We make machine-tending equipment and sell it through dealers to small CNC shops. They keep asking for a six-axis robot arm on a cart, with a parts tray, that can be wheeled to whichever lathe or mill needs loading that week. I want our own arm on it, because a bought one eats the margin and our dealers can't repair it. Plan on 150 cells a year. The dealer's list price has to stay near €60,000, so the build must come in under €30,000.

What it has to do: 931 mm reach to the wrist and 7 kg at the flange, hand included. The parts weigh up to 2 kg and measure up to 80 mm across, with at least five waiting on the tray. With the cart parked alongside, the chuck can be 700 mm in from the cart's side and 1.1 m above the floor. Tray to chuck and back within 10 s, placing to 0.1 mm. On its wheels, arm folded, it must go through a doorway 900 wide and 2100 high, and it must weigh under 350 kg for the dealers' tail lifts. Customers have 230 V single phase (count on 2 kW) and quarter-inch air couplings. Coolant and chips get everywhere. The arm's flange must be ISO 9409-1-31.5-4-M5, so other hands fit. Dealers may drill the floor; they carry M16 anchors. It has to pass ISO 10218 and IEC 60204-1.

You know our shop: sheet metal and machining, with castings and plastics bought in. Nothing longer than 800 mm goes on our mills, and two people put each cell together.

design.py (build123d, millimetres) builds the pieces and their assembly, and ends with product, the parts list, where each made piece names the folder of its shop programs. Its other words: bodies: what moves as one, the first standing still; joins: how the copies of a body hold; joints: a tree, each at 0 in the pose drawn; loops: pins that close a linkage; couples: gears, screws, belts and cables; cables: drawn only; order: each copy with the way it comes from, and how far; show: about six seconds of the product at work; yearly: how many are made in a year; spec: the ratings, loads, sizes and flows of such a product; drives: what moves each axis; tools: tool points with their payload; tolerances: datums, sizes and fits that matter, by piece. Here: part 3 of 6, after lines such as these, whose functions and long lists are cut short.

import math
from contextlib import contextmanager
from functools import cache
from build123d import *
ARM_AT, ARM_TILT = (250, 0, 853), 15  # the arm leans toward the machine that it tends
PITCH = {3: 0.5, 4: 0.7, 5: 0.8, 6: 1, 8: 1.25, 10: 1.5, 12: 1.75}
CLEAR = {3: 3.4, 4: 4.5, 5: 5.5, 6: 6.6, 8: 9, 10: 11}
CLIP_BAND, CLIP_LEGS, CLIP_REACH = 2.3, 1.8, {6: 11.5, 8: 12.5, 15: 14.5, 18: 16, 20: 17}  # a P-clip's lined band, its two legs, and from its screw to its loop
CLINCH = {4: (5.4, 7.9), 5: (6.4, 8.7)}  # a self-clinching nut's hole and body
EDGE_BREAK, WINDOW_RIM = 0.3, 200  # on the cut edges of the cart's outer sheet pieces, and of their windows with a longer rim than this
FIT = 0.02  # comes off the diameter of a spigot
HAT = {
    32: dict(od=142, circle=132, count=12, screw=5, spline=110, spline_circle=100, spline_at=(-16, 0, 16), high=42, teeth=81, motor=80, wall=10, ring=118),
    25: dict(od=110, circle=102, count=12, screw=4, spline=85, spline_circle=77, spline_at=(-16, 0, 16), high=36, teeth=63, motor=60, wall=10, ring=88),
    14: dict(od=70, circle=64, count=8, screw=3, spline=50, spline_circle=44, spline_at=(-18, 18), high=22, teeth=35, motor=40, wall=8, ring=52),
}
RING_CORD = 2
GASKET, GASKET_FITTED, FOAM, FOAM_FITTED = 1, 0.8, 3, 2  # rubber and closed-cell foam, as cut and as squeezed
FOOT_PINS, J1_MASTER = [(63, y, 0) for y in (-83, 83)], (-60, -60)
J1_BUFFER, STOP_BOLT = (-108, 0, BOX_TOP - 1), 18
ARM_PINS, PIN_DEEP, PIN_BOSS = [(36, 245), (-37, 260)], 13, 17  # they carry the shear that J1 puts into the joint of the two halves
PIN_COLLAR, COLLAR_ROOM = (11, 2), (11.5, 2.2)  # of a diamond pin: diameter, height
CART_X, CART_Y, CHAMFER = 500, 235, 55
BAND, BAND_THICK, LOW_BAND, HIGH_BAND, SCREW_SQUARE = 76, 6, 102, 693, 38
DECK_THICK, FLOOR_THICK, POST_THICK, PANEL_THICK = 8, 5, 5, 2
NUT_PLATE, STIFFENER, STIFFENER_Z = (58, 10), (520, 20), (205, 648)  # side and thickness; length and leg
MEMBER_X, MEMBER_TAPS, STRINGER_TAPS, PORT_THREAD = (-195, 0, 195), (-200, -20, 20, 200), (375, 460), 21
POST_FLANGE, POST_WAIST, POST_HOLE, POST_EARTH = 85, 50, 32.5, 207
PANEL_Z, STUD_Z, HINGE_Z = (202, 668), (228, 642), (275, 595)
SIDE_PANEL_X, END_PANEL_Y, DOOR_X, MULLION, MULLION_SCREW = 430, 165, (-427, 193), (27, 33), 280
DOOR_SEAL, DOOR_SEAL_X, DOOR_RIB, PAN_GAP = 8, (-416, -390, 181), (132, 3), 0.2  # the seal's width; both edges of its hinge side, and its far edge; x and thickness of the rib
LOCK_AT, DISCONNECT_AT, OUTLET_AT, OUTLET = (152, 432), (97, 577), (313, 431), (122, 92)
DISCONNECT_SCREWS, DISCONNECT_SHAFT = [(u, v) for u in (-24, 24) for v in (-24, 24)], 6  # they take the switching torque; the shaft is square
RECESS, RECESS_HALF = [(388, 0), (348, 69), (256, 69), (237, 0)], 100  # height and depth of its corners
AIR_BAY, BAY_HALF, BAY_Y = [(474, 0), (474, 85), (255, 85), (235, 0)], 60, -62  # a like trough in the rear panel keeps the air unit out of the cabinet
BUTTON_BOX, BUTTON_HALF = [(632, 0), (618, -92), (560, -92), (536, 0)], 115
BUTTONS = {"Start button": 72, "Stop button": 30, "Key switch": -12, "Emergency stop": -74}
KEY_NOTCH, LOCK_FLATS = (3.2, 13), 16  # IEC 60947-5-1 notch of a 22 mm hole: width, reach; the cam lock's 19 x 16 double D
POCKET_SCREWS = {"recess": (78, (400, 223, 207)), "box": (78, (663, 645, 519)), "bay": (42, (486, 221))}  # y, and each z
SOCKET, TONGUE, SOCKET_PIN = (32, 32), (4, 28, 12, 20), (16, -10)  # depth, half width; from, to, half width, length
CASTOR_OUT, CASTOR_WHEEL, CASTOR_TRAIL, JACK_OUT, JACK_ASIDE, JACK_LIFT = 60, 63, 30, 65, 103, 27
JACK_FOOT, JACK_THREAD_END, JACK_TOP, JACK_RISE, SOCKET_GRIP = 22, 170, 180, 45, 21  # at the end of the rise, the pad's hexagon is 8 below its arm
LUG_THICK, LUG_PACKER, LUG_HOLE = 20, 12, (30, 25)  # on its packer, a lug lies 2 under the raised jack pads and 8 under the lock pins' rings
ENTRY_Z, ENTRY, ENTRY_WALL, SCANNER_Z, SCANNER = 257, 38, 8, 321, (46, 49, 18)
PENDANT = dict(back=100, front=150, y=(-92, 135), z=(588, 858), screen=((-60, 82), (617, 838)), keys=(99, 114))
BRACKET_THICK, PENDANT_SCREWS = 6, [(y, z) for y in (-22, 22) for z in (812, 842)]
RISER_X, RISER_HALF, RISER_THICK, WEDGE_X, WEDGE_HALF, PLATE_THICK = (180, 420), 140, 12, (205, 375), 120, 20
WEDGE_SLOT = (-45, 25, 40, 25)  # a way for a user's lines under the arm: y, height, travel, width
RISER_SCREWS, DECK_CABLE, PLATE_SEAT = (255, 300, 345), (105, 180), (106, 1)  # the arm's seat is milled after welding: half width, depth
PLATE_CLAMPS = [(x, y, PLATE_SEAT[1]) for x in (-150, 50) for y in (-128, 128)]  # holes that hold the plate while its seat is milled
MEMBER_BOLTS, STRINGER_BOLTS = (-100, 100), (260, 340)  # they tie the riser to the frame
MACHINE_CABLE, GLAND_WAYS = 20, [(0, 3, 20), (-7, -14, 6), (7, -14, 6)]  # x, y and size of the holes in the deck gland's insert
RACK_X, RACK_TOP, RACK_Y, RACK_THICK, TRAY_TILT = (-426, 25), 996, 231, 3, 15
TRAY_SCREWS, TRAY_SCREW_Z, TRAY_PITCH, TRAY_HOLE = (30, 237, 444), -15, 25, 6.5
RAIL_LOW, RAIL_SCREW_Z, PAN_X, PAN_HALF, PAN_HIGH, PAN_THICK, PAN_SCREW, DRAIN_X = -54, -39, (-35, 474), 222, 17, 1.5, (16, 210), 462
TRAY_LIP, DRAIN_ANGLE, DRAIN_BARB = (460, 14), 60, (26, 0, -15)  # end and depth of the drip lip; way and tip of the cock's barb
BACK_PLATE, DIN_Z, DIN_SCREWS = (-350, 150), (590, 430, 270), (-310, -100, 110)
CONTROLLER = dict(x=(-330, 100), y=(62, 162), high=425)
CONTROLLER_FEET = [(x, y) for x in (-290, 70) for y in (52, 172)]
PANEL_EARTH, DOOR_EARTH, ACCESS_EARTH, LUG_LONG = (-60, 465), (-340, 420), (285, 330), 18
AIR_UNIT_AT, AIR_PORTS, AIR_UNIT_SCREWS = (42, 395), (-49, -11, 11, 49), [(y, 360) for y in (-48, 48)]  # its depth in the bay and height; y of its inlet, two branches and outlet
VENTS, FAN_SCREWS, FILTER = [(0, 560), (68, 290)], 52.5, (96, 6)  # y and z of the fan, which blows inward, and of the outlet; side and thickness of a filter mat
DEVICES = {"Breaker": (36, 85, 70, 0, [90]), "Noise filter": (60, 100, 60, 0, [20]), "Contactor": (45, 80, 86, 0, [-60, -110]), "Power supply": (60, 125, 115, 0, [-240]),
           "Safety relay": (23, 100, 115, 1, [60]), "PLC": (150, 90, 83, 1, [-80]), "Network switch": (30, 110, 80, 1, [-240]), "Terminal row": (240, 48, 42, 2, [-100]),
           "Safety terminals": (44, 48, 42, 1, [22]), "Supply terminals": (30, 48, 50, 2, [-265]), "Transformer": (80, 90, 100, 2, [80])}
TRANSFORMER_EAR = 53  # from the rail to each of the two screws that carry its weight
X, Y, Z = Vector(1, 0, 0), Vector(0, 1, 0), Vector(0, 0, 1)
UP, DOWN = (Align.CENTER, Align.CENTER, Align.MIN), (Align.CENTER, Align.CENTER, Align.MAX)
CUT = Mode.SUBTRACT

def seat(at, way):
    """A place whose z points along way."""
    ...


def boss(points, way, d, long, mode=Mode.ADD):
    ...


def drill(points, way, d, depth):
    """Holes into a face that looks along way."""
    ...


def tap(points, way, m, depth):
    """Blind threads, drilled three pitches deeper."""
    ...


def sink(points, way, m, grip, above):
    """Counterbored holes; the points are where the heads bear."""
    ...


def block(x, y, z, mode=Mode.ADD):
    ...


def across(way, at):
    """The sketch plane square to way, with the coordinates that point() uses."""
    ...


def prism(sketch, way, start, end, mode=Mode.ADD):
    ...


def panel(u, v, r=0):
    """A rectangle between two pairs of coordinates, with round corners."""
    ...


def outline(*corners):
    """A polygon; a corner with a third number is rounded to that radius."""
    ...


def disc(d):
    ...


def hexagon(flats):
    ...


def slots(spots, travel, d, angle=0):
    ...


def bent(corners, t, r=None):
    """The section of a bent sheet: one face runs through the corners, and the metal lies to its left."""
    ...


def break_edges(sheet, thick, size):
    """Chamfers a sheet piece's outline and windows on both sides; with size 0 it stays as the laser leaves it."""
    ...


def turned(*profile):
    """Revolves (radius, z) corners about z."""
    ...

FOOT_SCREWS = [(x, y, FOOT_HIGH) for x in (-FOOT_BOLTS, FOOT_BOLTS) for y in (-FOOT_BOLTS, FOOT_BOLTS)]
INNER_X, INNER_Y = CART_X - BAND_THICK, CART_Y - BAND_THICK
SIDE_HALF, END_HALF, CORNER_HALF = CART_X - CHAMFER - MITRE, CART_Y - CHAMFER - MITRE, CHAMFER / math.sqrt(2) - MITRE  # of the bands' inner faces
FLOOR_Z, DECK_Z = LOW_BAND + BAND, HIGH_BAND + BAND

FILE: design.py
DECK_TOP, PAN_TOP = DECK_Z + DECK_THICK, FLOOR_Z + FLOOR_THICK
SIDE_POST, END_POST = SIDE_HALF - POST_HOLE - SCREW_SQUARE / 2, END_HALF - POST_HOLE - SCREW_SQUARE / 2  # middles of the screw squares
SIDE_SOCKET = SIDE_POST - SCREW_SQUARE
STRINGER_START = MEMBER_X[-1] + BAND / 2 + 0.5
PANEL_SPAN, DOOR_SPAN = (FLOOR_Z + 0.5, HIGH_BAND - FOAM_FITTED), (FLOOR_Z + 1.5, HIGH_BAND - 1.5)


def square(u, v=BAND / 2):
    return [(u + i * SCREW_SQUARE / 2, v + k * SCREW_SQUARE / 2) for i in (-1, 1) for k in (-1, 1)]


def on_band(spots, x=0):
    """Points on a band's outer face: x is outward, y along it, z up from its lower edge."""
    return [(x, u, v) for u, v in spots]


def octagon(inset, r=0):
    x, y, c = CART_X - inset, CART_Y - inset, CHAMFER - inset * (2 - math.sqrt(2))
    return outline(*[(*corner, r) if r else corner for corner in ((x, c - y), (x, y - c), (x - c, y), (c - x, y), (-x, y - c), (-x, c - y), (c - x, -y), (x - c, -y))])


def make_band(half, squares, edge, more=()):
    with BuildPart() as p:
        block((-BAND_THICK, 0), (0.4 - half, half - 0.4), (0, BAND))
        drill(on_band([spot for u in squares for spot in square(u)] + list(more)), X, CLEAR[8], BAND_THICK)
        break_edges(p, BAND_THICK, edge)
    return p.part


def make_side_band(lower, edge=EDGE_BREAK):
    sockets = [spot for side in (-1, 1) for spot in square(side * SIDE_SOCKET) if abs(spot[0]) < SIDE_SOCKET]
    return make_band(SIDE_HALF, (-SIDE_POST, *MEMBER_X, SIDE_POST), edge, sockets if lower else ())


def make_end_band(edge=EDGE_BREAK):
    return make_band(END_HALF, (-END_POST, 0, END_POST), edge)


def make_corner_band(edge=EDGE_BREAK):
    return make_band(CORNER_HALF, (0,), edge)


def make_nut_plate():
    """Behind a post, it takes the four screws of a square."""
    side, thick = NUT_PLATE
    with BuildPart() as p:
        prism(panel((-side / 2, side / 2), (-side / 2, side / 2), 4), X, -thick, 0)
        drill(on_band(square(0, 0)), X, 8, thick)
    return p.part


def post_flange(side):
    """The place of a post's flange: x outward, y along it from the bend."""
    return Pos(-BAND_THICK, side * CORNER_HALF) * Rot(Z=side * 45)


def make_corner_post():
    """About the middle of the chamfer, x outward."""
    t, rows = POST_THICK, [z for low in (LOW_BAND, HIGH_BAND) for _, z in square(0, low + BAND / 2)[:2]]
    ends = [tuple((post_flange(side) * Pos(Y=side * POST_FLANGE)).position)[:2] for side in (-1, 1)]
    with BuildPart() as p:
        prism(bent([ends[0], (-BAND_THICK, -CORNER_HALF), (-BAND_THICK, CORNER_HALF), ends[1]], t), Z, LOW_BAND, DECK_Z)
        drill([(-BAND_THICK, y, z) for y, _ in square(0)[::2] for z in rows], X, CLEAR[8], t)
        drill([(-BAND_THICK, y, POST_EARTH) for y, _ in square(0)[::2]], X, 5, t)
        drill([(-BAND_THICK, 0, SCANNER_Z + z) for z in (-10, 10)], X, CLEAR[6], t)
        prism(panel((-ENTRY / 2, ENTRY / 2), (ENTRY_Z - ENTRY / 2, ENTRY_Z + ENTRY / 2), 5), X, -BAND_THICK - t, 0, CUT)
        for side in (-1, 1):
            place = post_flange(side)
            way = toward(place, X)
            extrude(place * (Plane.YZ * panel((side * POST_WAIST, side * 120), (PAN_TOP + 3, HIGH_BAND - 4), 6)), amount=t, dir=-way, mode=CUT)
            for d, spots in ((CLEAR[8], [(POST_HOLE + u, z) for u in (0, SCREW_SQUARE) for z in rows]), (5, [(POST_HOLE, z) for z in PANEL_Z]),
                             (CLEAR[5], [(POST_HOLE, z) for z in STUD_Z]), (5.2, [(POST_HOLE, z + v) for z in HINGE_Z for v in (-28, 28)])):
                drill([at(place, 0, side * u, z) for u, z in spots], way, d, t)
    return p.part


def toward(place, way):
    return (place * Pos(way)).position - place.position


def at(place, *xyz):
    return (place * Pos(*xyz)).position


def member_section():
    """An extruded profile with four screw ports."""
    h, port = BAND / 2, SCREW_SQUARE / 2
    room = [(h - 3, -port + 7), (port - 7, -port + 7), (port - 7, 8 - h), (7 - port, 8 - h), (7 - port, 7 - port), (3 - h, 7 - port)]
    with BuildSketch() as s:
        RectangleRounded(BAND, BAND, 2)
        add(outline(*[(u, v, 3) for u, v in room], *[(-u, -v, 3) for u, v in room]), mode=CUT)
        for u in (-1, 1):
            for v in (-1, 1):
                add(panel((u * (port + 7), u * (h - 3)), (v * (port - 4), v * (h - 4)), 3), mode=CUT)
        with Locations(*square(0, 0)):
            Circle((8 - PITCH[8]) / 2, mode=CUT)
    return s.sketch

def make_member(start, end, taps, bolts, tapped_ends):
    """Along y."""
    with BuildPart() as p:
        prism(member_section(), Y, start, end)
        for y, way in ((start, -Y), (end, Y))[-tapped_ends:]:
            drill([(u, y, v) for u, v in square(0, 0)], way, 8, PORT_THREAD)
        drill([(0, y, BAND / 2) for y in taps], Z, 8, BAND)
        drill([(0, y, BAND / 2) for y in bolts], Z, CLEAR[8], BAND)
    return p.part


def make_cross_member():
    return make_member(-INNER_Y, INNER_Y, MEMBER_TAPS, MEMBER_BOLTS, 2)


def make_stringer():
    return make_member(STRINGER_START, INNER_X, STRINGER_TAPS, STRINGER_BOLTS, 1)


FRAME_SCREWS = [(x, y) for x in MEMBER_X for y in (MEMBER_TAPS[0], MEMBER_TAPS[-1])]
STRINGER_SCREWS = [(side * x, 0) for side in (-1, 1) for x in STRINGER_TAPS]
PLATE_SCREWS, LINTEL_SCREWS = [[(x, y) for x in MEMBER_X[:2]] for y in (MEMBER_TAPS[2], MEMBER_TAPS[0])]
RISER_BOLTS = [(MEMBER_X[-1], y) for y in MEMBER_BOLTS] + [(x, 0) for x in STRINGER_BOLTS]


def level(spots, z):
    return [(x, y, z) for x, y in spots]


def make_floor_pan():
    """It closes the floor up to the bands and round the posts; a bead of sealant fills the joint."""
    post, inset = POST_FLANGE + PAN_GAP, BAND_THICK + PAN_GAP
    with BuildPart() as p:
        prism(octagon(inset + POST_THICK, POST_THICK), Z, FLOOR_Z, PAN_TOP)
        block((post - SIDE_HALF, SIDE_HALF - post), (inset - CART_Y, CART_Y - inset), (FLOOR_Z, PAN_TOP))
        block((inset - CART_X, CART_X - inset), (post - END_HALF, END_HALF - post), (FLOOR_Z, PAN_TOP))
        drill(level(FRAME_SCREWS + STRINGER_SCREWS + PLATE_SCREWS, PAN_TOP), Z, CLEAR[8], FLOOR_THICK)
        drill(level(CONTROLLER_FEET, PAN_TOP), Z, 5, FLOOR_THICK)
    return p.part


def make_deck(edge=EDGE_BREAK):
    with BuildPart() as p:
        prism(octagon(0), Z, DECK_Z, DECK_TOP)
        drill(level(FRAME_SCREWS + STRINGER_SCREWS[1::2] + RISER_BOLTS + [(x, WEDGE_HALF) for x in RISER_SCREWS], DECK_TOP), Z, CLEAR[8], DECK_THICK)
        drill(level([(x, -WEDGE_HALF) for x in RISER_SCREWS], DECK_TOP), Z, 8, DECK_THICK)
        drill([(*DECK_CABLE, DECK_TOP)], Z, PANEL_PARTS["Deck gland"][0] + 0.5, DECK_THICK)
        break_edges(p, DECK_THICK, edge)
    return p.part


def make_anchor_packer():
    with BuildPart() as p:
        prism(outline((-20, -27, 4), (-2, -41, 4), (6, -35, 4), (6, 35, 4), (-2, 41, 4), (-20, 27, 4)), Z, -LUG_PACKER, 0)
    return p.part


def make_anchor_lug():
    x, d = LUG_HOLE
    with BuildPart() as p:
        prism(outline((-24, -30, 4), (-2, -48, 4), (x + 50, 0, 27), (-2, 48, 4), (-24, 30, 4)), Z, -LUG_PACKER - LUG_THICK, -LUG_PACKER)
        drill([(x, 0, -LUG_PACKER)], Z, d, LUG_THICK)
    return p.part


def make_socket_block():
    (deep, half), (start, end, wide, long) = SOCKET, TONGUE
    with BuildPart() as p:
        block((0, deep), (-half, half), (0, BAND))
        block((start, end), (-wide, wide), (-long, 0))
        sink(on_band(square(0), SOCKET_GRIP), X, 8, deep, deep)
        drill([(SOCKET_PIN[0], wide, SOCKET_PIN[1])], Y, 8.8, 2 * wide)
    return p.part


def fork_for_tongue(start, end):
    wide, long, half = TONGUE[2] + 0.2, TONGUE[3], SOCKET[1]
    prism(panel((start, end), (-wide, wide), 5.5), Z, -long, 0, CUT)
    drill([(SOCKET_PIN[0], half, SOCKET_PIN[1])], Y, 8.1, 2 * half)


def make_castor_arm():
    deep, half = SOCKET
    with BuildPart() as p:
        prism(outline((2, -half), (CASTOR_OUT + 24, -half, 22), (CASTOR_OUT + 24, half, 22), (2, half)), Z, -TONGUE[3], 0)
        fork_for_tongue(-10, deep + 0.5)
        drill([(CASTOR_OUT, 0, 0)], Z, 12, TONGUE[3])
    return p.part


def make_jack_arm(side):
    """Cranked, to put its foot as far out as the anchors."""
    (deep, half), long = SOCKET, TONGUE[3]
    start, back, front, tip = deep + 0.5, JACK_OUT - 18, JACK_OUT + 18, side * (JACK_ASIDE + 18)
    with BuildPart() as p:
        block((2, 48), (-half, half), (-long, 0))
        prism(outline((start, -side * half), (front, -side * half, 16), (front, tip, 16), (back, tip, 16), (back, side * half, 8), (start, side * half)), Z, 0, long)
        fork_for_tongue(-10, start)
        drill([(JACK_OUT, side * JACK_ASIDE, long)], Z, 12, long)
    return p.part


def make_lock_pin():
    long = 2 * SOCKET[1]
    with BuildPart() as p:
        turned((0, 9), (7, 9), (8, 8), (8, 0), (3.98, 0), (3.98, -long - 0.3), (4.38, -long - 1), (4.38, -long - 2), (3, -long - 6), (0, -long - 6))
        with Locations(Plane.YZ * Pos(0, 20)):
            Torus(13, 1.2)
    return p.part


CASTOR_TOP = LOW_BAND - TONGUE[3]


def make_castor_stem():
    with BuildPart() as p:
        turned((0, CASTOR_TOP + 18), (6, CASTOR_TOP + 18), (6, CASTOR_TOP), (24, CASTOR_TOP), (26, CASTOR_TOP - 5), (10, CASTOR_TOP - 5), (10, CASTOR_TOP - 12), (0, CASTOR_TOP - 12))
    return p.part


def make_castor_fork():
    r, top = CASTOR_WHEEL / 2, CASTOR_TOP - 5.1
    with BuildPart() as p:
        turned((10.05, top), (27, top), (29, top - 3), (29, top - 8), (10.05, top - 8))
        for side in (-1, 1):
            prism(outline((-20, top - 6), (22, top - 6), (CASTOR_TRAIL + 12, r - 9, 8), (CASTOR_TRAIL - 8, r - 11, 6)), Y, side * 16.5, side * 19.5)
        boss([(CASTOR_TRAIL, -22, r)], Y, 8, 44)
        prism(outline((24, top - 5), (60, top - 7), (74, top - 2), (74, top - 4.5), (60, top - 9.5), (24, top - 7.5)), Y, -10, 10)  # brake pedal
    return p.part


def make_castor_wheel():
    r = CASTOR_WHEEL / 2
    with BuildPart() as p:
        turned((4.03, -16.3), (10, -16.3), (10, -13), (r - 8, -13), (r - 8, -15), (r, -15, 5), (r, 15, 5), (r - 8, 15), (r - 8, 13), (10, 13), (10, 16.3), (4.03, 16.3))
    return p.part


def make_jackscrew():
    with BuildPart() as p:
        turned((0, 0), (27, 0), (27, 4), (12, 12), (6, 12), (6, JACK_THREAD_END), (0, JACK_THREAD_END))
        prism(hexagon(17), Z, 12, JACK_FOOT)
        prism(hexagon(8), Z, JACK_THREAD_END, JACK_TOP)
    return p.part


def make_scanner_block():
    deep, half, high = SCANNER
    with BuildPart() as p:
        prism(panel((0, deep), (-half, half), 3), Z, -high, high)
        tap([(0, 0, z) for z in (-10, 10)], -X, 6, 12)
        tap([(deep, y, 0) for y in (-38, 38)], X, 6, 12)
    return p.part


def make_cable_entry():
    h = ENTRY / 2
    with BuildPart() as p:
        prism(panel((-29, 29), (-27, 27), 14), X, 0, 8)
        fillet(p.faces().sort_by(Axis.X)[-1].edges(), 3)
        prism(panel((-h - 0.1, h + 0.1), (-h - 0.1, h + 0.1), 5.1), X, -POST_THICK, 0)
        prism(panel((-h - 0.8, h + 0.8), (-h - 0.8, h + 0.8), 5.8), X, -POST_THICK - 3, -POST_THICK)  # lip
        chamfer(p.faces().sort_by(Axis.X)[0].edges(), 1.5)
        prism(panel((3 - h, h - 3), (3 - h, h - 3), 3), X, ENTRY_WALL / 2, 8, CUT)
        drill([(-ENTRY_WALL / 2, 0, 0)], X, 26, ENTRY_WALL)
        drill([(ENTRY_WALL / 2, 0, 0)], X, PANEL_PARTS["Guard socket"][0] + 0.2, ENTRY_WALL)
    return p.part


# ==== Panels and door

PANEL_X = SIDE_HALF - POST_HOLE
STUD_Y, ACCESS_X = END_HALF - POST_HOLE, (DOOR_X[1] + 3, SIDE_PANEL_X)
DOOR_Y = -INNER_Y - 2 * PANEL_THICK  # its outer face
HINGE_AT = (DOOR_X[0] - 3.5, DOOR_Y)
HINGE_STUDS = [(-PANEL_X - HINGE_AT[0], 2 * PANEL_THICK, z) for z in (-28, 28)]
OUTLET_SCREWS = [(OUTLET_AT[0] + u * (OUTLET[0] / 2 - 8), OUTLET_AT[1] + v * (OUTLET[1] / 2 - 10)) for u in (-1, 1) for v in (-1, 1)]
FAN_Z, BAY = VENTS[0][1], Pos(Y=BAY_Y) * Rot(Z=180)
FAN_HOLES, VENT_HOLES = [[(y + u * FAN_SCREWS, z + v * FAN_SCREWS) for u in (-1, 1) for v in (-1, 1)] for y, z in VENTS]


def upright(spots, y):
    return [(x, y, z) for x, z in spots]


def panel_screws(sides):
    return [(side * x, z) for side in sides for x in (MULLION_SCREW, PANEL_X) for z in PANEL_Z]


def pocket_screws(what):
    y, zs = POCKET_SCREWS[what]
    return [(side * y, z) for side in (-1, 1) for z in zs]


def make_mullion():
    """Stands between two cross members, behind the door's edge and the side panels."""
    x, y, t = MEMBER_X[-1], -INNER_Y, 3
    with BuildPart() as p:
        prism(bent([(y + 48, HIGH_BAND), (y, HIGH_BAND), (y, PAN_TOP), (y + 48, PAN_TOP)], t), X, x - MULLION[0], x + MULLION[1])
        for z in PANEL_Z:
            prism(outline((x, z - 11), (MULLION_SCREW + 11, z - 11, 4), (MULLION_SCREW + 11, z + 11, 4), (x, z + 11)), Y, y, y + t)
        drill([(MULLION_SCREW, y, z) for z in PANEL_Z], -Y, CLINCH[5][0], t)
        drill([(x, MEMBER_TAPS[0], HIGH_BAND)], Z, CLEAR[8], HIGH_BAND)
    return p.part


def make_side_panel(edge=EDGE_BREAK):
    with BuildPart() as p:
        prism(panel((-SIDE_PANEL_X, SIDE_PANEL_X), PANEL_SPAN, 2), Y, INNER_Y, INNER_Y + PANEL_THICK)
        drill(upright([(x, z) for x, z in panel_screws((-1, 1)) if x != MULLION_SCREW], INNER_Y), -Y, 6, PANEL_THICK)
        break_edges(p, PANEL_THICK, edge)
    return p.part


def make_access_panel(edge=EDGE_BREAK):
    x, z = OUTLET_AT
    with BuildPart() as p:
        prism(panel(ACCESS_X, PANEL_SPAN, 2), Y, -INNER_Y - PANEL_THICK, -INNER_Y)
        drill(upright(panel_screws((1,)), -INNER_Y), Y, 6, PANEL_THICK)
        prism(panel((x - 42, x + 42), (z - 32, z + 32), 3), Y, -CART_Y, -INNER_Y, CUT)
        drill(upright(OUTLET_SCREWS, -INNER_Y), Y, CLINCH[4][0], PANEL_THICK)
        break_edges(p, PANEL_THICK, edge)
    return p.part


def make_door(edge=EDGE_BREAK):
    with BuildPart() as p:
        prism(panel(DOOR_X, DOOR_SPAN, 2), Y, DOOR_Y, DOOR_Y + PANEL_THICK)
        prism(Pos(*LOCK_AT) * (disc(19.3) & panel((-LOCK_FLATS / 2 - 0.15, LOCK_FLATS / 2 + 0.15), (-10, 10))), Y, DOOR_Y, DOOR_Y + PANEL_THICK, CUT)
        drill(upright([DISCONNECT_AT], DOOR_Y), -Y, 14, PANEL_THICK)
        drill(upright([(DISCONNECT_AT[0] + u, DISCONNECT_AT[1] + v) for u, v in DISCONNECT_SCREWS], DOOR_Y), -Y, CLEAR[4], PANEL_THICK)
        break_edges(p, PANEL_THICK, edge)
    return p.part


def make_stiffener():
    """An angle inside the door and the side panel, which lie on y = 0."""
    long, leg = STIFFENER
    with BuildPart() as p:
        prism(bent([(0, leg), (0, 0), (leg, 0)], PANEL_THICK), X, DOOR_X[0] + 57, DOOR_X[0] + 57 + long)
    return p.part


def make_door_rib():
    """On edge beside the lock, from stiffener to stiffener: it carries the lock's pull to the corners of the seal."""
    (x, thick), inside = DOOR_RIB, DOOR_Y + PANEL_THICK
    with BuildPart() as p:
        prism(panel((inside, inside + STIFFENER[1]), (STIFFENER_Z[0] + STIFFENER[1], STIFFENER_Z[1])), X, x, x + thick)
    return p.part


def make_door_seal():
    """Soft foam inside the door; it closes on the post, the lintel, the mullion and the floor pan's edge."""
    (start, inner, end), (low, high), inside = DOOR_SEAL_X, DOOR_SPAN, DOOR_Y + PANEL_THICK
    with BuildPart() as p:
        with BuildSketch(across(Y, inside)):
            add(panel((start, end), DOOR_SPAN, 2))
            add(panel((inner, end - DOOR_SEAL), (low + DOOR_SEAL, high - DOOR_SEAL), 2), mode=CUT)
            add([panel((start - 5, inner - DOOR_SEAL), (z - 39, z + 39), 2) for z in HINGE_Z], mode=CUT)
        extrude(amount=FOAM, dir=Y)
    return p.part


def make_door_lintel():
    """It hangs below the upper band, from the post to the mullion, on two tabs under the cross members."""
    y, t, low, high, member = -INNER_Y, PANEL_THICK, HIGH_BAND - 18, HIGH_BAND + 10, BAND / 2 + 0.5
    waist, flange, end = POST_WAIST - SIDE_HALF + 0.5, POST_FLANGE - SIDE_HALF + 0.5, MEMBER_X[-1] - MULLION[0] - 0.5
    with BuildPart() as p:
        prism(outline((waist, low), (end, low), (end, HIGH_BAND), (MEMBER_X[-1] - member, HIGH_BAND), (MEMBER_X[-1] - member, high), (flange, high), (flange, HIGH_BAND - 4.5), (waist, HIGH_BAND - 4.5, 5.5)), Y, y, y + t)
        for x in MEMBER_X[:2]:
            block((x - member, x + member), (y, y + t), (HIGH_BAND - 2 * t, high), CUT)
            prism(bent([(y + 42, HIGH_BAND), (y, HIGH_BAND), (y, low)], t), X, x - member + t, x + member - t)
        drill(level(LINTEL_SCREWS, HIGH_BAND), Z, CLEAR[8], t)
    return p.part


def make_panel_seal(long):
    """Under an upper band, on the top edge of a screwed panel."""
    with BuildPart() as p:
        block((-BAND_THICK, -1), (-long / 2, long / 2), (HIGH_BAND - FOAM, HIGH_BAND))
    return p.part


def make_hinge_fixed():
    """A flush hinge, about its pin: this leaf lies on the post, and has two studs."""
    with BuildPart() as p:
        for side in (-1, 1):
            block((0, 32), (PANEL_THICK + 0.1, 2 * PANEL_THICK), (side * 17.1, side * 38))
            boss([(0, 0, side * 17.1)], Z * side, 6, 20.9)
        boss([(0, 0, -20)], Z, 3, 40)
        boss(HINGE_STUDS, Y, 4, 10)
    return p.part


def make_hinge_moving():
    with BuildPart() as p:
        block((0, 32), (PANEL_THICK, 2 * PANEL_THICK - 0.3), (-17, 17))
        boss([(0, 0, -17)], Z, 6, 34)
        Hole(1.53)
    return p.part


def make_lock_plug():
    with BuildPart() as p:
        boss([(0, 0, 3)], -Z, 13.9, 17)
        block((-3.5, 3.5), (-3.5, 3.5), (-16.4, -14))
        block((-4, 4), (-1, 1), (-2, 3), CUT)
        drill([(0, 0, -16.4)], -Z, 4, 9)
    return p.part


def make_lock_tongue():
    """Cranked toward the door, it rides up behind the mullion on a bevel, and draws the door onto its seal."""
    behind = 2 * PANEL_THICK + 3
    with BuildPart() as p:
        prism(panel((-9, 16), (-8, 8), 2), Z, -16.5, -14)
        block((13.5, 16), (-8, 8), (-16.5, -behind - 1.3))
        prism(outline((-8, -behind - 2.5), (8, -behind - 2.5), (8, -behind - 1.3), (3, -behind), (-3, -behind), (-8, -behind - 1.3)), X, 13.5, 34)
        block((-3.53, 3.53), (-3.53, 3.53), (-17, -13), CUT)
    return p.part


def make_front_panel(edge=EDGE_BREAK):
    with BuildPart() as p:
        prism(panel((-END_PANEL_Y, END_PANEL_Y), PANEL_SPAN, 2), X, -INNER_X - PANEL_THICK, -INNER_X)
        prism(panel((-RECESS_HALF, RECESS_HALF), (RECESS[-1][0], RECESS[0][0]), 1), X, -CART_X, -INNER_X, CUT)
        prism(panel((-BUTTON_HALF - 0.6, BUTTON_HALF + 0.6), (BUTTON_BOX[-1][0] - 2, BUTTON_BOX[0][0] + 2), 1), X, -CART_X, -INNER_X, CUT)
        drill(on_band(pocket_screws("recess") + pocket_screws("box"), -INNER_X), X, 5, PANEL_THICK)
        break_edges(p, PANEL_THICK, edge)
    return p.part


def make_rear_panel(edge=EDGE_BREAK):
    with BuildPart() as p:
        prism(panel((-END_PANEL_Y, END_PANEL_Y), PANEL_SPAN, 2), X, INNER_X, INNER_X + PANEL_THICK)
        drill(on_band([(y, z) for y in (-STUD_Y, STUD_Y) for z in PANEL_Z], INNER_X), -X, 6, PANEL_THICK)
        drill(on_band(FAN_HOLES, INNER_X), -X, CLEAR[4], PANEL_THICK)
        drill(on_band(VENT_HOLES, INNER_X), -X, CLINCH[4][0], PANEL_THICK)
        prism(slots([(y, z + 10 * k) for y, z in VENTS for k in range(-4, 5)], 80, 6), X, INNER_X, CART_X, CUT)  # behind the filters
        prism(panel((BAY_Y - BAY_HALF, BAY_Y + BAY_HALF), (AIR_BAY[-1][0], AIR_BAY[0][0]), 1), X, INNER_X, CART_X, CUT)
        drill([at(BAY, *p) for p in on_band(pocket_screws("bay"), -INNER_X)], -X, 5, PANEL_THICK)
        break_edges(p, PANEL_THICK, edge)
    return p.part


def make_filter_louvre():
    """It lies on x = 0 and holds its mat against the panel; the slots fall outward."""
    half, thick = FILTER[0] / 2, FILTER[1]
    with BuildPart() as p:
        prism(panel((-63, 63), (-63, 63), 6), X, 0, thick + 7)
        prism(panel((-half, half), (-half, half), 4), X, 0, thick, CUT)
        for z in range(-36, 45, 10):
            prism(outline((thick, z - 3), (thick, z + 3), (thick + 7, z - 3), (thick + 7, z - 9)), Y, -43, 43, CUT)
        sink(on_band([(y, z - FAN_Z) for y, z in FAN_HOLES], 4), X, 4, 4, 10)
    return p.part


def make_filter_mat():
    half = FILTER[0] / 2 - 0.2
    with BuildPart() as p:
        prism(panel((-half, half), (-half, half), 4), X, 0, FILTER[1])
    return p.part


def pocket_corners(corners):
    return [(depth - INNER_X, z) for z, depth in corners]


def pocket_face(corners, first, y):
    """A place on the wall between two corners, z out of it."""
    a, b = [Vector(x, y, z) for x, z in pocket_corners(corners)[first:first + 2]]
    return seat((a + b) / 2, Y.cross(b - a).normalized())


def button_hole():
    return disc(22.4) + panel((0, KEY_NOTCH[1]), (-KEY_NOTCH[0] / 2, KEY_NOTCH[0] / 2))


def make_pocket(corners, half, what, holes):
    """A bent trough that is screwed behind an end panel."""
    zs = POCKET_SCREWS[what][1]
    with BuildPart() as p:
        prism(bent([(-INNER_X, max(zs) + 10), *pocket_corners(corners), (-INNER_X, min(zs) - 10)], PANEL_THICK), Y, -half, half)
        drill(on_band(pocket_screws(what), -INNER_X), -X, CLINCH[4][0], PANEL_THICK)
        for place, hole in holes:
            extrude(place * hole, amount=PANEL_THICK, dir=toward(place, -Z), mode=CUT)
    return p.part


AIR_SOCKET, AIR_PLUG, CORD_GLAND = [pocket_face(RECESS, 0, y) for y in (62, 5, -62)]
PENDANT_GLAND = pocket_face(BUTTON_BOX, 2, 88)


def make_recess():
    return make_pocket(RECESS, RECESS_HALF, "recess", [(AIR_SOCKET, disc(14.4)), (AIR_PLUG, disc(14.4)), (CORD_GLAND, disc(20.4))])


def make_button_box():
    return make_pocket(BUTTON_BOX, BUTTON_HALF - PANEL_THICK, "box", [(pocket_face(BUTTON_BOX, 0, y), button_hole()) for y in BUTTONS.values()] + [(PENDANT_GLAND, disc(12.4))])


BAY_BACK = AIR_BAY[1][1] - INNER_X
BAY_GLANDS = [seat((BAY_BACK, y, AIR_UNIT_AT[1]), -X) for y in AIR_PORTS]


def make_air_bay():
    """Open to the outside, and sloped to drain that way."""
    return make_pocket(AIR_BAY, BAY_HALF, "bay", [(place, disc(12.4)) for place in BAY_GLANDS] + [(seat(p, -X), disc(CLINCH[5][0])) for p in on_band(AIR_UNIT_SCREWS, BAY_BACK)])


def make_cheek_plate(corners, grow):
    """Closes a trough's end."""
    (x0, z0), (x1, z1), (x2, z2), (x3, z3) = pocket_corners(corners)
    with BuildPart() as p:
        prism(outline((x0, z0 + grow), (x1 + grow, z1 + grow, 4), (x2 + grow, z2 - grow, 4), (x3, z3 - grow)), Y, 0, PANEL_THICK)
    return p.part


def make_recess_cheek():
    return make_cheek_plate(RECESS, PANEL_THICK)


def make_bay_cheek():
    return make_cheek_plate(AIR_BAY, PANEL_THICK)


def make_box_cheek():
    return make_cheek_plate(BUTTON_BOX, 0)


def make_pendant_bracket():
    back, t = PENDANT["back"], BRACKET_THICK
    with BuildPart() as p:
        prism(bent([(t, HIGH_BAND + 3), (t, 782), (back, 782), (back, 854)], t), Y, -36, 36)
        drill(on_band(square(0, HIGH_BAND + BAND / 2), t), X, CLEAR[8], t)
        drill(on_band(PENDANT_SCREWS, back), X, CLEAR[5], t)
    return p.part


PENDANT_LEAD = seat((125, -52, PENDANT["z"][0] - 12), Vector(0, -1, -1).normalized())  # the mouth of its gland


def make_pendant_case():
    d = PENDANT
    with BuildPart() as p:
        prism(panel(d["y"], d["z"], 22), X, d["back"], d["front"])
        fillet(p.edges().filter_by(Plane.YZ), 7)
        prism(panel((d["y"][0] + 13, d["y"][1] - 13), (d["z"][0] + 13, d["z"][1] - 13), 10), X, d["front"] - 2, d["front"], CUT)
        prism(panel(*[(low - 1.2, high + 1.2) for low, high in d["screen"]]), X, d["front"] - 3, d["front"], CUT)
        left, right = d["keys"]
        keys = [((y - 5, y + 5), (z - 4.5, z + 4.5)) for y in (left, right) for z in range(690, 766, 12)] + [((y - 6, y + 6), (670, 682)) for y in (left, right)]
        for y, z in keys + [((left - 4, right + 4), (783, 792))]:
            block((d["front"] - 2, d["front"] - 0.8), y, z)
        block((d["front"] - 3, d["front"]), (left - 4, right + 4), (795, 804), CUT)  # speed display
        boss([(d["front"] - 2, y, 776) for y in (left, right)], X, 7, 1.2)
        boss([(d["front"] - 2, y, 809) for y in range(left - 2, right + 4, 6)], X, 3, 0.8)  # status lamps
        boss([(d["back"] + 22, 52, d["z"][1])], Z, 12, 9)  # mode key
        boss([PENDANT_LEAD.position], toward(PENDANT_LEAD, -Z), 13, 26)  # cable gland
        drill(on_band(PENDANT_SCREWS, d["back"]), -X, 5, 10)
    return p.part


def make_pendant_screen():
    with BuildPart() as p:
        prism(panel(*PENDANT["screen"]), X, PENDANT["front"] - 3, PENDANT["front"] - 2)
    return p.part


def make_enabling_switch():
    """A three-position bar under the fingers, on the pendant's back."""
    with BuildPart() as p:
        prism(panel((92, 116), (660, 790), 10), X, PENDANT["back"] - 9, PENDANT["back"])
        fillet(p.faces().sort_by(Axis.X)[0].edges(), 3)
    return p.part


def make_pendant_stop():
    with BuildPart() as p:
        turned((0, 0), (9, 0), (9, 12), (15, 13), (15, 22, 3), (0, 23))
    return p.part


# Parts for a round hole in a panel: thread, depth behind it, and (radius, height) of the head's corners
PANEL_PARTS = {
    "Start button": (22, 42, [(14.5, 0), (14.5, 9), (12, 10), (11, 12)]),
    "Stop button": (22, 42, [(14.5, 0), (14.5, 9), (12, 10), (11, 14)]),
    "Key switch": (22, 42, [(14.5, 0), (14.5, 10), (11, 12), (11, 18), (4, 18), (4, 26)]),
    "Emergency stop": (22, 42, [(15, 0), (15, 12), (11, 12), (11, 17), (20, 18), (20, 27), (15, 31)]),
    "Air plug": (14, 20, [(8, 0), (8, 14), (6, 14), (6, 30), (4.5, 32), (6, 35), (6, 39), (4.5, 46)]),
    "Air socket": (14, 20, [(8, 0), (8, 14)]),
    "Air bulkhead": (14, 14, [(9.5, 0), (9.5, 5), (6.5, 5), (6.5, 21)]),
    "Air outlet": (12, 5.5, [(8, 0), (8, 4), (6.5, 4), (6.5, 21)]),
    "Breather": (25, 11, [(22, 0), (22, 8), (17, 8), (17, 12), (22, 12), (22, 24), (19, 32), (11, 37)]),
    "Cord gland": (20, 13, [(12.5, 0), (12.5, 4), (11, 4), (11, 17), (8, 22)]),
    "Small gland": (12, 8, [(8.5, 0), (8.5, 3), (7.5, 3), (7.5, 12), (5, 16)]),
    "Drain outlet": (12, 14, [(9, 0), (9, 1.5)]),
    "Guard socket": (12, 14, [(8, 0), (8, 2.5), (7, 3.5)]),  # with its cap on
    "Deck gland": (63, 14, [(37, 0), (37, 5), (34, 5), (34, 22), (28, 28)]),
    "Lock housing": (19, 13.9, [(11.5, 0), (11.5, 2), (10, 3)]),
}
AIR_ELBOW = (16, 0, 14)  # the mouth of an elbow fitting
PASSAGES = {"Air plug": 5, "Air socket": 6, "Air bulkhead": 6.1, "Air outlet": 6.1, "Cord gland": 10.1, "Small gland": 6.1, "Drain outlet": 6, "Lock housing": 14}
HEXAGONS = {"Air plug": (19, 10), "Air socket": (19, 10)}  # across the flats, high


def make_panel_part(name):
    m, depth, head = PANEL_PARTS[name]
    bore_r, thread = PASSAGES.get(name, 0) / 2, min(depth, 14)
    shank = [(m / 2 - 1, -depth), (m / 2 - 1, -thread), (m / 2, -thread)] if depth > thread else [(m / 2, -depth)]
    with BuildPart() as p:
        turned((bore_r, -depth), *shank, (m / 2, 0), *head, (bore_r, head[-1][1]))
        if name in ("Air bulkhead", "Air outlet"):
            boss([(0, 0, AIR_ELBOW[2] + 4)], Z, 8, 3)
            boss([AIR_ELBOW], -X, 11, AIR_ELBOW[0] - bore_r - 0.5)
            drill([AIR_ELBOW], X, 2 * bore_r + 0.1, AIR_ELBOW[0] - 1)
        if name in HEXAGONS:
            prism(hexagon(HEXAGONS[name][0]) - disc(m), Z, 0, HEXAGONS[name][1])
        if name in BUTTONS:  # a lug for the notch
            block((m / 2 - 1, KEY_NOTCH[1] - 0.3), (0.15 - KEY_NOTCH[0] / 2, KEY_NOTCH[0] / 2 - 0.15), (-PANEL_THICK, 0))
        if name == "Lock housing":
            for side in (-1, 1):
                block((side * LOCK_FLATS / 2, side * m), (-m, m), (-depth, 0), CUT)
        if name == "Deck gland":
            for x, y, d in GLAND_WAYS:
                boss([(x, y, -depth)], Z, d + 0.1, 50, CUT)
    return p.part


def make_stop_collar():
    with BuildPart() as p:
        prism(disc(60) - button_hole(), Z, 0, 1)
    return p.part


def make_panel_nut(m):
    with BuildPart() as p:
        with BuildSketch():
            RegularPolygon(m / 2 + 2.5, 6, major_radius=False)
            Circle(m / 2, mode=CUT)
        extrude(amount=4)
    return p.part


def make_drain_valve():
    """An angle cock under the pan's outlet."""
    tip, _, z = DRAIN_BARB
    with BuildPart() as p:
        boss([(0, 0, 0)], -Z, 17, 22)
        boss([(-15, 0, z)], X, 8, 15 + tip)
        block((-18, -15), (-9, 9), (z - 3, z + 3))  # wing
        drill([(0, 0, 0)], Z, 12, 8)
        drill([(0, 0, 0)], Z, 6, 3.5 - z)
        drill([DRAIN_BARB], X, 5.8, tip)
    return p.part


def make_disconnect_bezel():
    with BuildPart() as p:
        prism(panel((-37, 37), (-37, 37), 6), Z, 0, 14)
        prism(panel((-8, 8), (28, 34), 1), Z, 13, 14, CUT)  # the window of its flag
        Hole(6)
        drill(level(DISCONNECT_SCREWS, 0), -Z, 4, 10)
    return p.part


def make_disconnect_handle():
    half = DISCONNECT_SHAFT / 2
    with BuildPart() as p:
        turned((0, 0), (5.97, 0), (5.97, 14.1), (27, 14.1), (25, 32, 3), (0, 32))
        prism(slots([(0, -6)], 52, 14, 90), Z, 30, 54)
        prism(slots([(0, 0)], 16, 4, 90), Z, 44, 54, CUT)  # for the padlock's slider
        block((-half, half), (-half, half), (-28, 0))
    return p.part


def make_disconnect_switch():
    with BuildPart() as p:
        prism(panel((-32, 32), (-32, 32), 3), Z, -4, 0)
        prism(panel((-18, 18), (-35, 35), 3), Z, -62, 0)
        drill([(0, 0, 0)], Z, 20, 50)
        drill(level(DISCONNECT_SCREWS, 0), Z, CLEAR[4], 4)
    return p.part


def make_disconnect_rotor():
    """The cam shaft that works the contacts; the handle's square enters it."""
    half = DISCONNECT_SHAFT / 2 + 0.04
    with BuildPart() as p:
        boss([(0, 0, -0.1)], -Z, 19.94, 49.8)
        block((-half, half), (-half, half), (-30, 0), CUT)
    return p.part


def make_outlet():
    w, h = OUTLET[0] / 2, OUTLET[1] / 2
    with BuildPart() as p:
        prism(panel((-w, w), (-h, h), 4), Z, 0, 5)
        prism(panel((16 - w, w - 16), (3 - h, h - 3), 4), Z, 5, 16)
        block((-40, 40), (-30, 30), (-35, 0))
        boss([(-36, h - 0.5, 20)], X, 3, 72)  # the lid's hinge
        for side in (-1, 1):
            block((side * 30.1, side * 37), (h - 2.8, h + 2), (3, 22.5))
        for u, v, a, b in ((-20, -18, 8, 7), (18, -18, 11, 9), (-20, 14, 13, 11), (18, 14, 13, 11)):  # network port, fuse, two sockets
            block((u - a, u + a), (v - b, v + b), (10, 16), CUT)
        drill([(x - OUTLET_AT[0], z - OUTLET_AT[1], 5) for x, z in OUTLET_SCREWS], Z, CLEAR[4], 5)
    return p.part


def make_outlet_lid():
    w, h = OUTLET[0] / 2 - 16, OUTLET[1] / 2 - 3
    with BuildPart() as p:
        prism(panel((-w, w), (-h, h), 4), Z, 16, 38)
        prism(panel((2.5 - w, w - 2.5), (2.5 - h, h - 2.5), 2), Z, 16, 35.5, CUT)
        boss([(-30, h + 2.5, 20)], X, 7.6, 60)
        boss([(-30, h + 2.5, 20)], X, 3.1, 60, CUT)
        block((-12, 12), (-h - 8, -h), (16, 26))  # catch
    return p.part


# ==== Riser and tray

RISER_TOP = DECK_TOP + RISER_THICK
TRAY = Pos(RACK_X[0], 0, RACK_TOP) * Rot(Y=TRAY_TILT)
TRAY_LONG, TRAY_HALF = (RACK_X[1] - RACK_X[0]) / math.cos(math.radians(TRAY_TILT)), RACK_Y - RACK_THICK


def make_riser_foot():
    with BuildPart() as p:
        prism(panel(RISER_X, (-RISER_HALF, RISER_HALF), 20), Z, DECK_TOP, RISER_TOP)
        drill([(x, -WEDGE_HALF, RISER_TOP) for x in RISER_SCREWS], Z, CLEAR[8], RISER_THICK)
        drill(level([(x, WEDGE_HALF) for x in RISER_SCREWS] + RISER_BOLTS, RISER_TOP), Z, 8, RISER_THICK)
    return p.part


def make_riser_wedge():
    tilt = math.radians(ARM_TILT)
    middle, rise = ARM_AT[2] - (PLATE_THICK - PLATE_SEAT[1]) / math.cos(tilt), WEDGE_HALF * math.tan(tilt)
    with BuildPart() as p:
        prism(outline((-WEDGE_HALF, RISER_TOP), (WEDGE_HALF, RISER_TOP), (WEDGE_HALF, middle - rise), (-WEDGE_HALF, middle + rise)) - slots([(WEDGE_SLOT[0], RISER_TOP + WEDGE_SLOT[1])], *WEDGE_SLOT[2:]), X, 0, PLATE_THICK)
    return p.part


def arm_plate_blank(edge=0):
    with BuildPart() as p:
        prism(panel((-200, 100), (-150, 150), 5), Z, PLATE_SEAT[1] - PLATE_THICK, PLATE_SEAT[1])
        break_edges(p, PLATE_THICK, edge)
    return p.part


def make_arm_plate(edge=EDGE_BREAK):
    half, depth = PLATE_SEAT
    with BuildPart() as p:
        add(arm_plate_blank(edge))
        block((-210, 110), (-half, half), (0, depth), CUT)
        drill([(x, y, 0) for x, y, _ in FOOT_SCREWS], Z, 8, PLATE_THICK)
        drill(FOOT_PINS, Z, 8 - FIT, PIN_DEEP)
        drill(PLATE_CLAMPS, Z, CLEAR[6], PLATE_THICK)
    return p.part


def make_rack_side(side, edge=EDGE_BREAK):
    (x0, x1), slope, y = RACK_X, math.tan(math.radians(TRAY_TILT)), side * RACK_Y
    top = lambda x: RACK_TOP - (x - x0) * slope
    corners = [(y - side * 44, DECK_TOP), (y, DECK_TOP), (y, DECK_TOP + 12)]
    with BuildPart() as p:
        prism(bent(corners[::side], RACK_THICK, 4), X, x0, x1)
        prism(outline((x0, DECK_TOP + 10), (x1, DECK_TOP + 10), (x1, top(x1), 3), (x0, top(x0), 3)), Y, y, y - side * RACK_THICK)
        prism(outline((-305, DECK_TOP + 15, 10), (-100, DECK_TOP + 15, 10), (-100, top(-100) - 62, 10), (-305, top(-305) - 62, 10)), Y, y, y - side * RACK_THICK, CUT)
        drill([at(TRAY, x, y, z) for x in TRAY_SCREWS for z in (-15, RAIL_SCREW_Z)], Y * side, 6, RACK_THICK)
        drill([(x, side * MEMBER_TAPS[-1], DECK_TOP) for x in MEMBER_X[:2]], -Z, CLEAR[8], RACK_THICK)
        break_edges(p, RACK_THICK, edge)
    return p.part


def perforation(edge):
    """One hole of the tray, with both its rims broken."""
    r = TRAY_HOLE / 2
    wall = [(r + edge, 0), (r, -edge), (r, edge - PANEL_THICK), (r + edge, -PANEL_THICK)] if edge else [(r, 0), (r, -PANEL_THICK)]
    with BuildPart() as p:
        turned((0, 0), *wall, (0, -PANEL_THICK))
    return p.part


def make_tray(edge=EDGE_BREAK):
    """Perforated for the pins that place the parts; what runs down it drips off the lip into the pan."""
    h, (end, lip) = TRAY_HALF, TRAY_LIP
    with BuildPart() as p:
        prism(bent([(h, -24), (h, 0), (-h, 0), (-h, -24)], PANEL_THICK), X, 3, end - 6)
        prism(bent([(end, -lip), (end, 0), (end - 20, 0)], PANEL_THICK), Y, 8 - h, h - 8)
        break_edges(p, PANEL_THICK, edge)
        with Locations((TRAY_LONG / 2, 0, 0)):
            with GridLocations(TRAY_PITCH, TRAY_PITCH, 18, 17):
                add(perforation(edge), mode=CUT)
        drill([(x, h, TRAY_SCREW_Z) for x in TRAY_SCREWS], Y, CLINCH[5][0], 2 * h)
    return p.part


RAIL_HOLES = [(x - TRAY_SCREWS[1], 0, RAIL_SCREW_Z) for x in TRAY_SCREWS]
RAIL_PAN_HOLES = [(side * (TRAY_SCREWS[1] - PAN_SCREW[0]), PAN_SCREW[1] - TRAY_HALF, RAIL_LOW) for side in (-1, 1)]


def make_pan_rail():
    """About the middle screw, on the rack's inner face."""
    half = RAIL_HOLES[-1][0]
    with BuildPart() as p:
        prism(bent([(-28, RAIL_LOW), (0, RAIL_LOW), (0, RAIL_SCREW_Z + 9)], PANEL_THICK), X, -half - 22, half + 22)
        drill(RAIL_HOLES, Y, CLINCH[5][0], PANEL_THICK)
        drill(RAIL_PAN_HOLES, -Z, CLINCH[4][0], PANEL_THICK)
    return p.part


PAN_LOW = RAIL_LOW + PANEL_THICK


def make_pan_end():
    """Welded tight across the pan's low end, where the coolant gathers."""
    with BuildPart() as p:
        prism(panel((-PAN_HALF, PAN_HALF), (PAN_LOW, PAN_LOW + PAN_HIGH), 2), X, PAN_X[1], PAN_X[1] + PAN_THICK)
    return p.part


def make_drip_pan(edge=EDGE_BREAK):
    (x0, x1), h, low, t = PAN_X, PAN_HALF, PAN_LOW, PAN_THICK
    with BuildPart() as p:
        prism(bent([(-h, low + PAN_HIGH), (-h, low), (h, low), (h, low + PAN_HIGH)], t), X, x0 + 4, x1)
        prism(bent([(x0, low + PAN_HIGH), (x0, low), (x1, low)], t), Y, 4 - h, h - 4)
        drill([(PAN_SCREW[0], side * PAN_SCREW[1], low) for side in (-1, 1)], -Z, CLEAR[4], t)
        drill([(DRAIN_X, 0, low)], -Z, 12.4, t)
        break_edges(p, t, edge)
    return p.part

# ==== Inside the cabinet

PLATE_NUTS = [(x, z) for x in DIN_SCREWS for z in DIN_Z]
EAR_NUTS = [(DEVICES["Transformer"][4][0], DIN_Z[2] + side * TRANSFORMER_EAR) for side in (-1, 1)]


def make_back_plate():
    with BuildPart() as p:
        prism(bent([(36, HIGH_BAND), (0, HIGH_BAND), (0, PAN_TOP), (36, PAN_TOP)], PANEL_THICK), X, *BACK_PLATE)
        drill(level(PLATE_SCREWS, HIGH_BAND), Z, CLEAR[8], HIGH_BAND)
        drill(upright(PLATE_NUTS + EAR_NUTS, 0), -Y, CLINCH[5][0], PANEL_THICK)
        prism(slots([(-325, 510)], 60, 30, 90), Y, 0, PANEL_THICK, CUT)  # cable way
    return p.part


def make_din_rail():
    """EN 60715, 35 x 7.5."""
    half = [(0, 13.5), (-6.5, 13.5), (-6.5, 17.5), (-7.5, 17.5), (-7.5, 12.5), (-1, 12.5)]
    with BuildPart() as p:
        prism(outline(*half, *[(y, -z) for y, z in half[::-1]]), X, DIN_SCREWS[0] - 15, DIN_SCREWS[-1] + 15)
        drill([(x, 0, 0) for x in DIN_SCREWS], Y, 6, 1)
    return p.part


def make_device(name):
    wide, high, deep = DEVICES[name][:3]
    h = high / 2
    with BuildPart() as p:
        prism(outline((-4, -h), (-4, h), (-0.7 * deep, h), (-0.7 * deep, 0.55 * h), (-deep, 0.55 * h), (-deep, -0.55 * h), (-0.7 * deep, -0.55 * h), (-0.7 * deep, -h)), X, -wide / 2, wide / 2)
        block((-wide, wide), (-7.5, -6.5), (-17.5, 17.5), CUT)
        block((-wide, wide), (-6.5, 0), (-17, 17), CUT)
        if name == "Transformer":
            for side in (-1, 1):
                block((-12, 12), (-4, 0), (side * h / 2, side * h))
                block((-12, 12), (-2, 0), (side * h, side * (TRANSFORMER_EAR + 8)))
                drill([(0, 0, side * TRANSFORMER_EAR)], Y, CLEAR[5], 2)
    return p.part


def make_controller():
    c = CONTROLLER
    with BuildPart() as p:
        prism(panel(c["x"], c["y"], 4), Z, PAN_TOP, PAN_TOP + c["high"])
        for x, y in CONTROLLER_FEET:
            block((x - 15, x + 15), (y - 8, y + 8), (PAN_TOP, PAN_TOP + 3))
            block((x - 15, x + 15), (y, sum(c["y"]) / 2), (PAN_TOP, PAN_TOP + 3))
        for z in range(260, 480, 14):  # air slots
            block((c["x"][0], c["x"][0] + 3), (c["y"][0] + 15, c["y"][1] - 15), (z, z + 6), CUT)
        drill(level(CONTROLLER_FEET, PAN_TOP), -Z, 6, 3)
    return p.part


def make_air_unit():
    """Filter regulator, branch block and lubricator on their wall bracket, with an elbow at each end."""
    x, z = AIR_UNIT_AT[0] - INNER_X, AIR_UNIT_AT[1]
    with BuildPart() as p:
        block((BAY_BACK - 3, BAY_BACK), (-56, 56), (z - 45, z - 17))
        block((x, BAY_BACK), (-30, 30), (z - 20, z - 17))
        prism(panel((x - 22, x + 22), (-42, 42), 4), Z, z - 20, z + 20)
        boss([(x, y, z - 20) for y in (-21, 21)], -Z, 36, 85)
        boss([(x, -21, z + 20)], Z, 30, 45)
        boss([(x - 22, -21, z)], -X, 36, 16)
        boss([(x, AIR_PORTS[0], z)], Y, 10, AIR_PORTS[-1] - AIR_PORTS[0])
        boss([(x - 7, y, z) for y in (AIR_PORTS[0], AIR_PORTS[-1])], X, 12, 29)
        drill(on_band(AIR_UNIT_SCREWS, BAY_BACK), X, CLEAR[5], 3)
    return p.part


def make_fan():
    with BuildPart() as p:
        prism(panel((-60, 60), (FAN_Z - 60, FAN_Z + 60), 5), X, INNER_X - 25, INNER_X)
        drill([(INNER_X, 0, FAN_Z)], X, 114, 25)
        boss([(INNER_X - 25, 0, FAN_Z)], X, 42, 22)
        block((INNER_X - 25, INNER_X - 22), (-58, 58), (FAN_Z - 3, FAN_Z + 3))
        block((INNER_X - 25, INNER_X - 22), (-3, 3), (FAN_Z - 58, FAN_Z + 58))
        drill(on_band(FAN_HOLES, INNER_X), X, 4, 12)
    return p.part


# ==== Standard parts

def make_screw(kind, m, long):
    with BuildPart() as p:
        shank = [(0, -long), (0.4 * m, -long), (m / 2, 0.1 * m - long), (m / 2, 0)]
        if kind == "cap":  # ISO 4762
            r, high, key = {3: 2.75, 4: 3.5, 5: 4.25, 6: 5, 8: 6.5}[m], m, {3: 2.5, 4: 3, 5: 4, 6: 5, 8: 6}[m]
            turned(*shank, (r, 0), (r, 0.9 * m), (r - 0.1 * m, m), (0, m))
        else:  # ISO 7380
            r, high, key = {3: 2.85, 4: 3.8, 5: 4.75, 6: 5.25, 8: 7}[m], 0.55 * m, {3: 2, 4: 2.5, 5: 3, 6: 4, 8: 5}[m]
            with BuildSketch(Plane.XZ):
                with BuildLine():
                    Polyline((0.62 * key, high), (0, high), *shank, (r, 0), (r, 0.08 * m))
                    RadiusArc((r, 0.08 * m), (0.62 * key, high), -1.1 * m)
                make_face()
            revolve(axis=Axis.Z)
        with BuildSketch(Plane.XY.offset(high)):
            RegularPolygon(key / 2, 6, major_radius=False)
        extrude(amount=-0.55 * high, mode=CUT)
    return p.part


def make_pin(d, long):
    with BuildPart() as p:
        Cylinder(d / 2, long, align=UP)
        chamfer(p.edges().filter_by(GeomType.CIRCLE), 0.3)
    return p.part


def make_diamond_pin():
    """The second pin of a pair: its head bears along x only, across the line between the two. Its collar lies between the two pieces."""
    with BuildPart() as p:
        add(make_pin(8, 20))
        for side in (-1, 1):
            prism(outline((-4.5, side * 0.8), (0, side * 3.4), (4.5, side * 0.8), (4.5, side * 5), (-4.5, side * 5)), Z, 10, 20, CUT)
        boss([(0, 0, 10)], Z, *PIN_COLLAR)
    return p.part


def make_set_screw():
    with BuildPart() as p:
        Cylinder(2, 5, align=DOWN)
        with BuildSketch():
            RegularPolygon(1, 6, major_radius=False)
        extrude(amount=-2, mode=CUT)
    return p.part


def make_clinch_nut(m):
    hole, body = CLINCH[m]
    with BuildPart() as p:
        turned((m / 2, -0.9), (hole / 2, -0.9), (hole / 2, 0), (body / 2, 0), (body / 2, 2), (m / 2, 2))
    return p.part


def make_earth_lug():
    with BuildPart() as p:
        prism(slots([(2, 0)], 4, 8.5), Z, 0, 0.8)
        boss([(6.5, 0, 2.5)], X, 5, LUG_LONG - 6.5)
        block((6.5, 8), (-2, 2), (0, 2))
        Hole(2.65)
    return p.part


def make_nut(m):
    flats, high = {4: (7, 3.2), 5: (8, 4.7), 6: (10, 5.2), 8: (13, 6.8)}[m]  # ISO 4032
    with BuildPart() as p:
        with BuildSketch():
            RegularPolygon(flats / 2, 6, major_radius=False)
            Circle(m / 2, mode=CUT)
        extrude(amount=high)
    return p.part


def make_clip_post(long):
    with BuildPart() as p:
        prism(hexagon(7), Z, 0, long)
        boss([(0, 0, 0)], -Z, 4, 8)
        drill([(0, 0, long)], Z, 4, 8)
    return p.part


def make_p_clip(d):
    """About its screw; the loop lies toward -x, along y."""
    reach, r = CLIP_REACH[d], d / 2 + CLIP_BAND
    with BuildPart() as p:
        block((-reach, 6), (-6, 6), (0, CLIP_LEGS))
        boss([(-reach, -6, r)], Y, 2 * r, 12)
        drill([(-reach, 6, r)], Y, d + 0.1, 12)
        drill([(0, 0, CLIP_LEGS)], Z, 5.3, CLIP_LEGS)
    return p.part


def make_weld_stud():
    with BuildPart() as p:
        Cylinder(2.5, 12, align=UP)
    return p.part


def make_earth_stud():
    """Its wide flange is masked for the coating, and gives the lug a bare seat."""
    with BuildPart() as p:
        turned((0, 0), (6.5, 0), (6.5, 1), (2.5, 1), (2.5, 12), (0, 12))
    return p.part


def make_o_ring(size):
    with BuildPart() as p:
        Torus((HAT[size]["ring"] + RING_CORD) / 2, RING_CORD / 2)
    return p.part


BUFFERS = {"J1 buffer": (STOP_BOLT, 17), "J2 front buffer": (20, 27), "J2 rear buffer": (20, 44), "J3 buffer": (STOP_BOLT, 11)}  # across and high, on an M10 x 12 stud


def make_buffer(name):
    d, high = BUFFERS[name]
    with BuildPart() as p:
        turned((0, -12), (5, -12), (5, 0), (d / 2, 0), (d / 2, high, 2), (0, high))
        prism(hexagon(6), Z, high - 5, high, CUT)
    return p.part


def make_rubber_plug(d, wall, way=0):
    """Its barb lies behind the wall."""
    r = d / 2
    with BuildPart() as p:
        turned((way / 2, -wall - 4), (r - 1, -wall - 4), (r + 0.8, -wall - 1), (r + 0.8, -wall), (r + 0.1, -wall), (r + 0.1, 0), (r + 2, 0), (r + 1, 2), (way / 2, 2))
    return p.part


# ==== Assembly: where each copy lies, the body that it moves with, and its step in the order

COPIES, BODIES, JOINS, STEPS, BOUGHT = {}, {"cart": []}, [], [[]], {}
HERE = Location()


def numbers(v, digits=4):
    return [round(u, digits) for u in v]


def copy(piece, place, body="cart"):
    COPIES.setdefault(piece, []).append(place)
    BODIES.setdefault(body, []).append(name := f"{piece}-{len(COPIES[piece])}")
    return name


def put(names, way, travel, then=()):
    """then lists the further moves on the way out of a shut-in place."""
    STEPS[-1].append({"put": names, **({"path": [numbers(move) for move in (way * travel, *then)]} if then else {"from": numbers(way), "travel": travel})})
    return names


def fit(piece, place, body="cart", way=Z, travel=100, then=()):
    """One copy, in a step of its own; way is in the cell's frame."""
    return put([copy(piece, place, body)], way, travel, then)[0]


def slip(piece, frame, points, way, body="cart", travel=30, then=()):
    """Like copies that stand on points of a frame, with z along way."""
    return put([copy(piece, frame * seat(p, way), body) for p in points], toward(frame, way), travel, then)


def screws(kind, m, long, frame, points, way, body="cart", travel=0, then=()):
    piece = f"{kind.capitalize()} screw M{m}x{long}"
    BOUGHT[piece] = {"bought": f"{'ISO4762' if kind == 'cap' else 'ISO7380'} M{m}x{long}", "finish": "blackened steel"}
    return slip(piece, frame, points, way, body, travel or long + 2, then)


def nuts(m, frame, points, way, body="cart", travel=15, then=()):
    BOUGHT[f"Nut M{m}"] = {"bought": f"ISO4032 M{m}"}
    return slip(f"Nut M{m}", frame, points, way, body, travel, then)


def join(a, others, how):
    JOINS.extend([a, b, how] for b in others)


@contextmanager
def aside(name, way, travel, then=()):
    """A group that is built on the bench."""
    STEPS.append([])
    yield
    steps = STEPS.pop()
    STEPS[-1].append({"group": name, "steps": steps})
    put([f"@{name}"], way, travel, then)


def facing(origin, x, z):
    return Location(Plane(Vector(origin), x_dir=x, z_dir=z))


def clinch(sheet, m, frame, points, way):
    """Nuts that are pressed into a sheet's face, which looks along way."""
    BOUGHT[f"Clinch nut M{m}"] = {"bought": f"CLINCH M{m}"}
    join(sheet, slip(f"Clinch nut M{m}", frame, points, way, travel=4), "press")
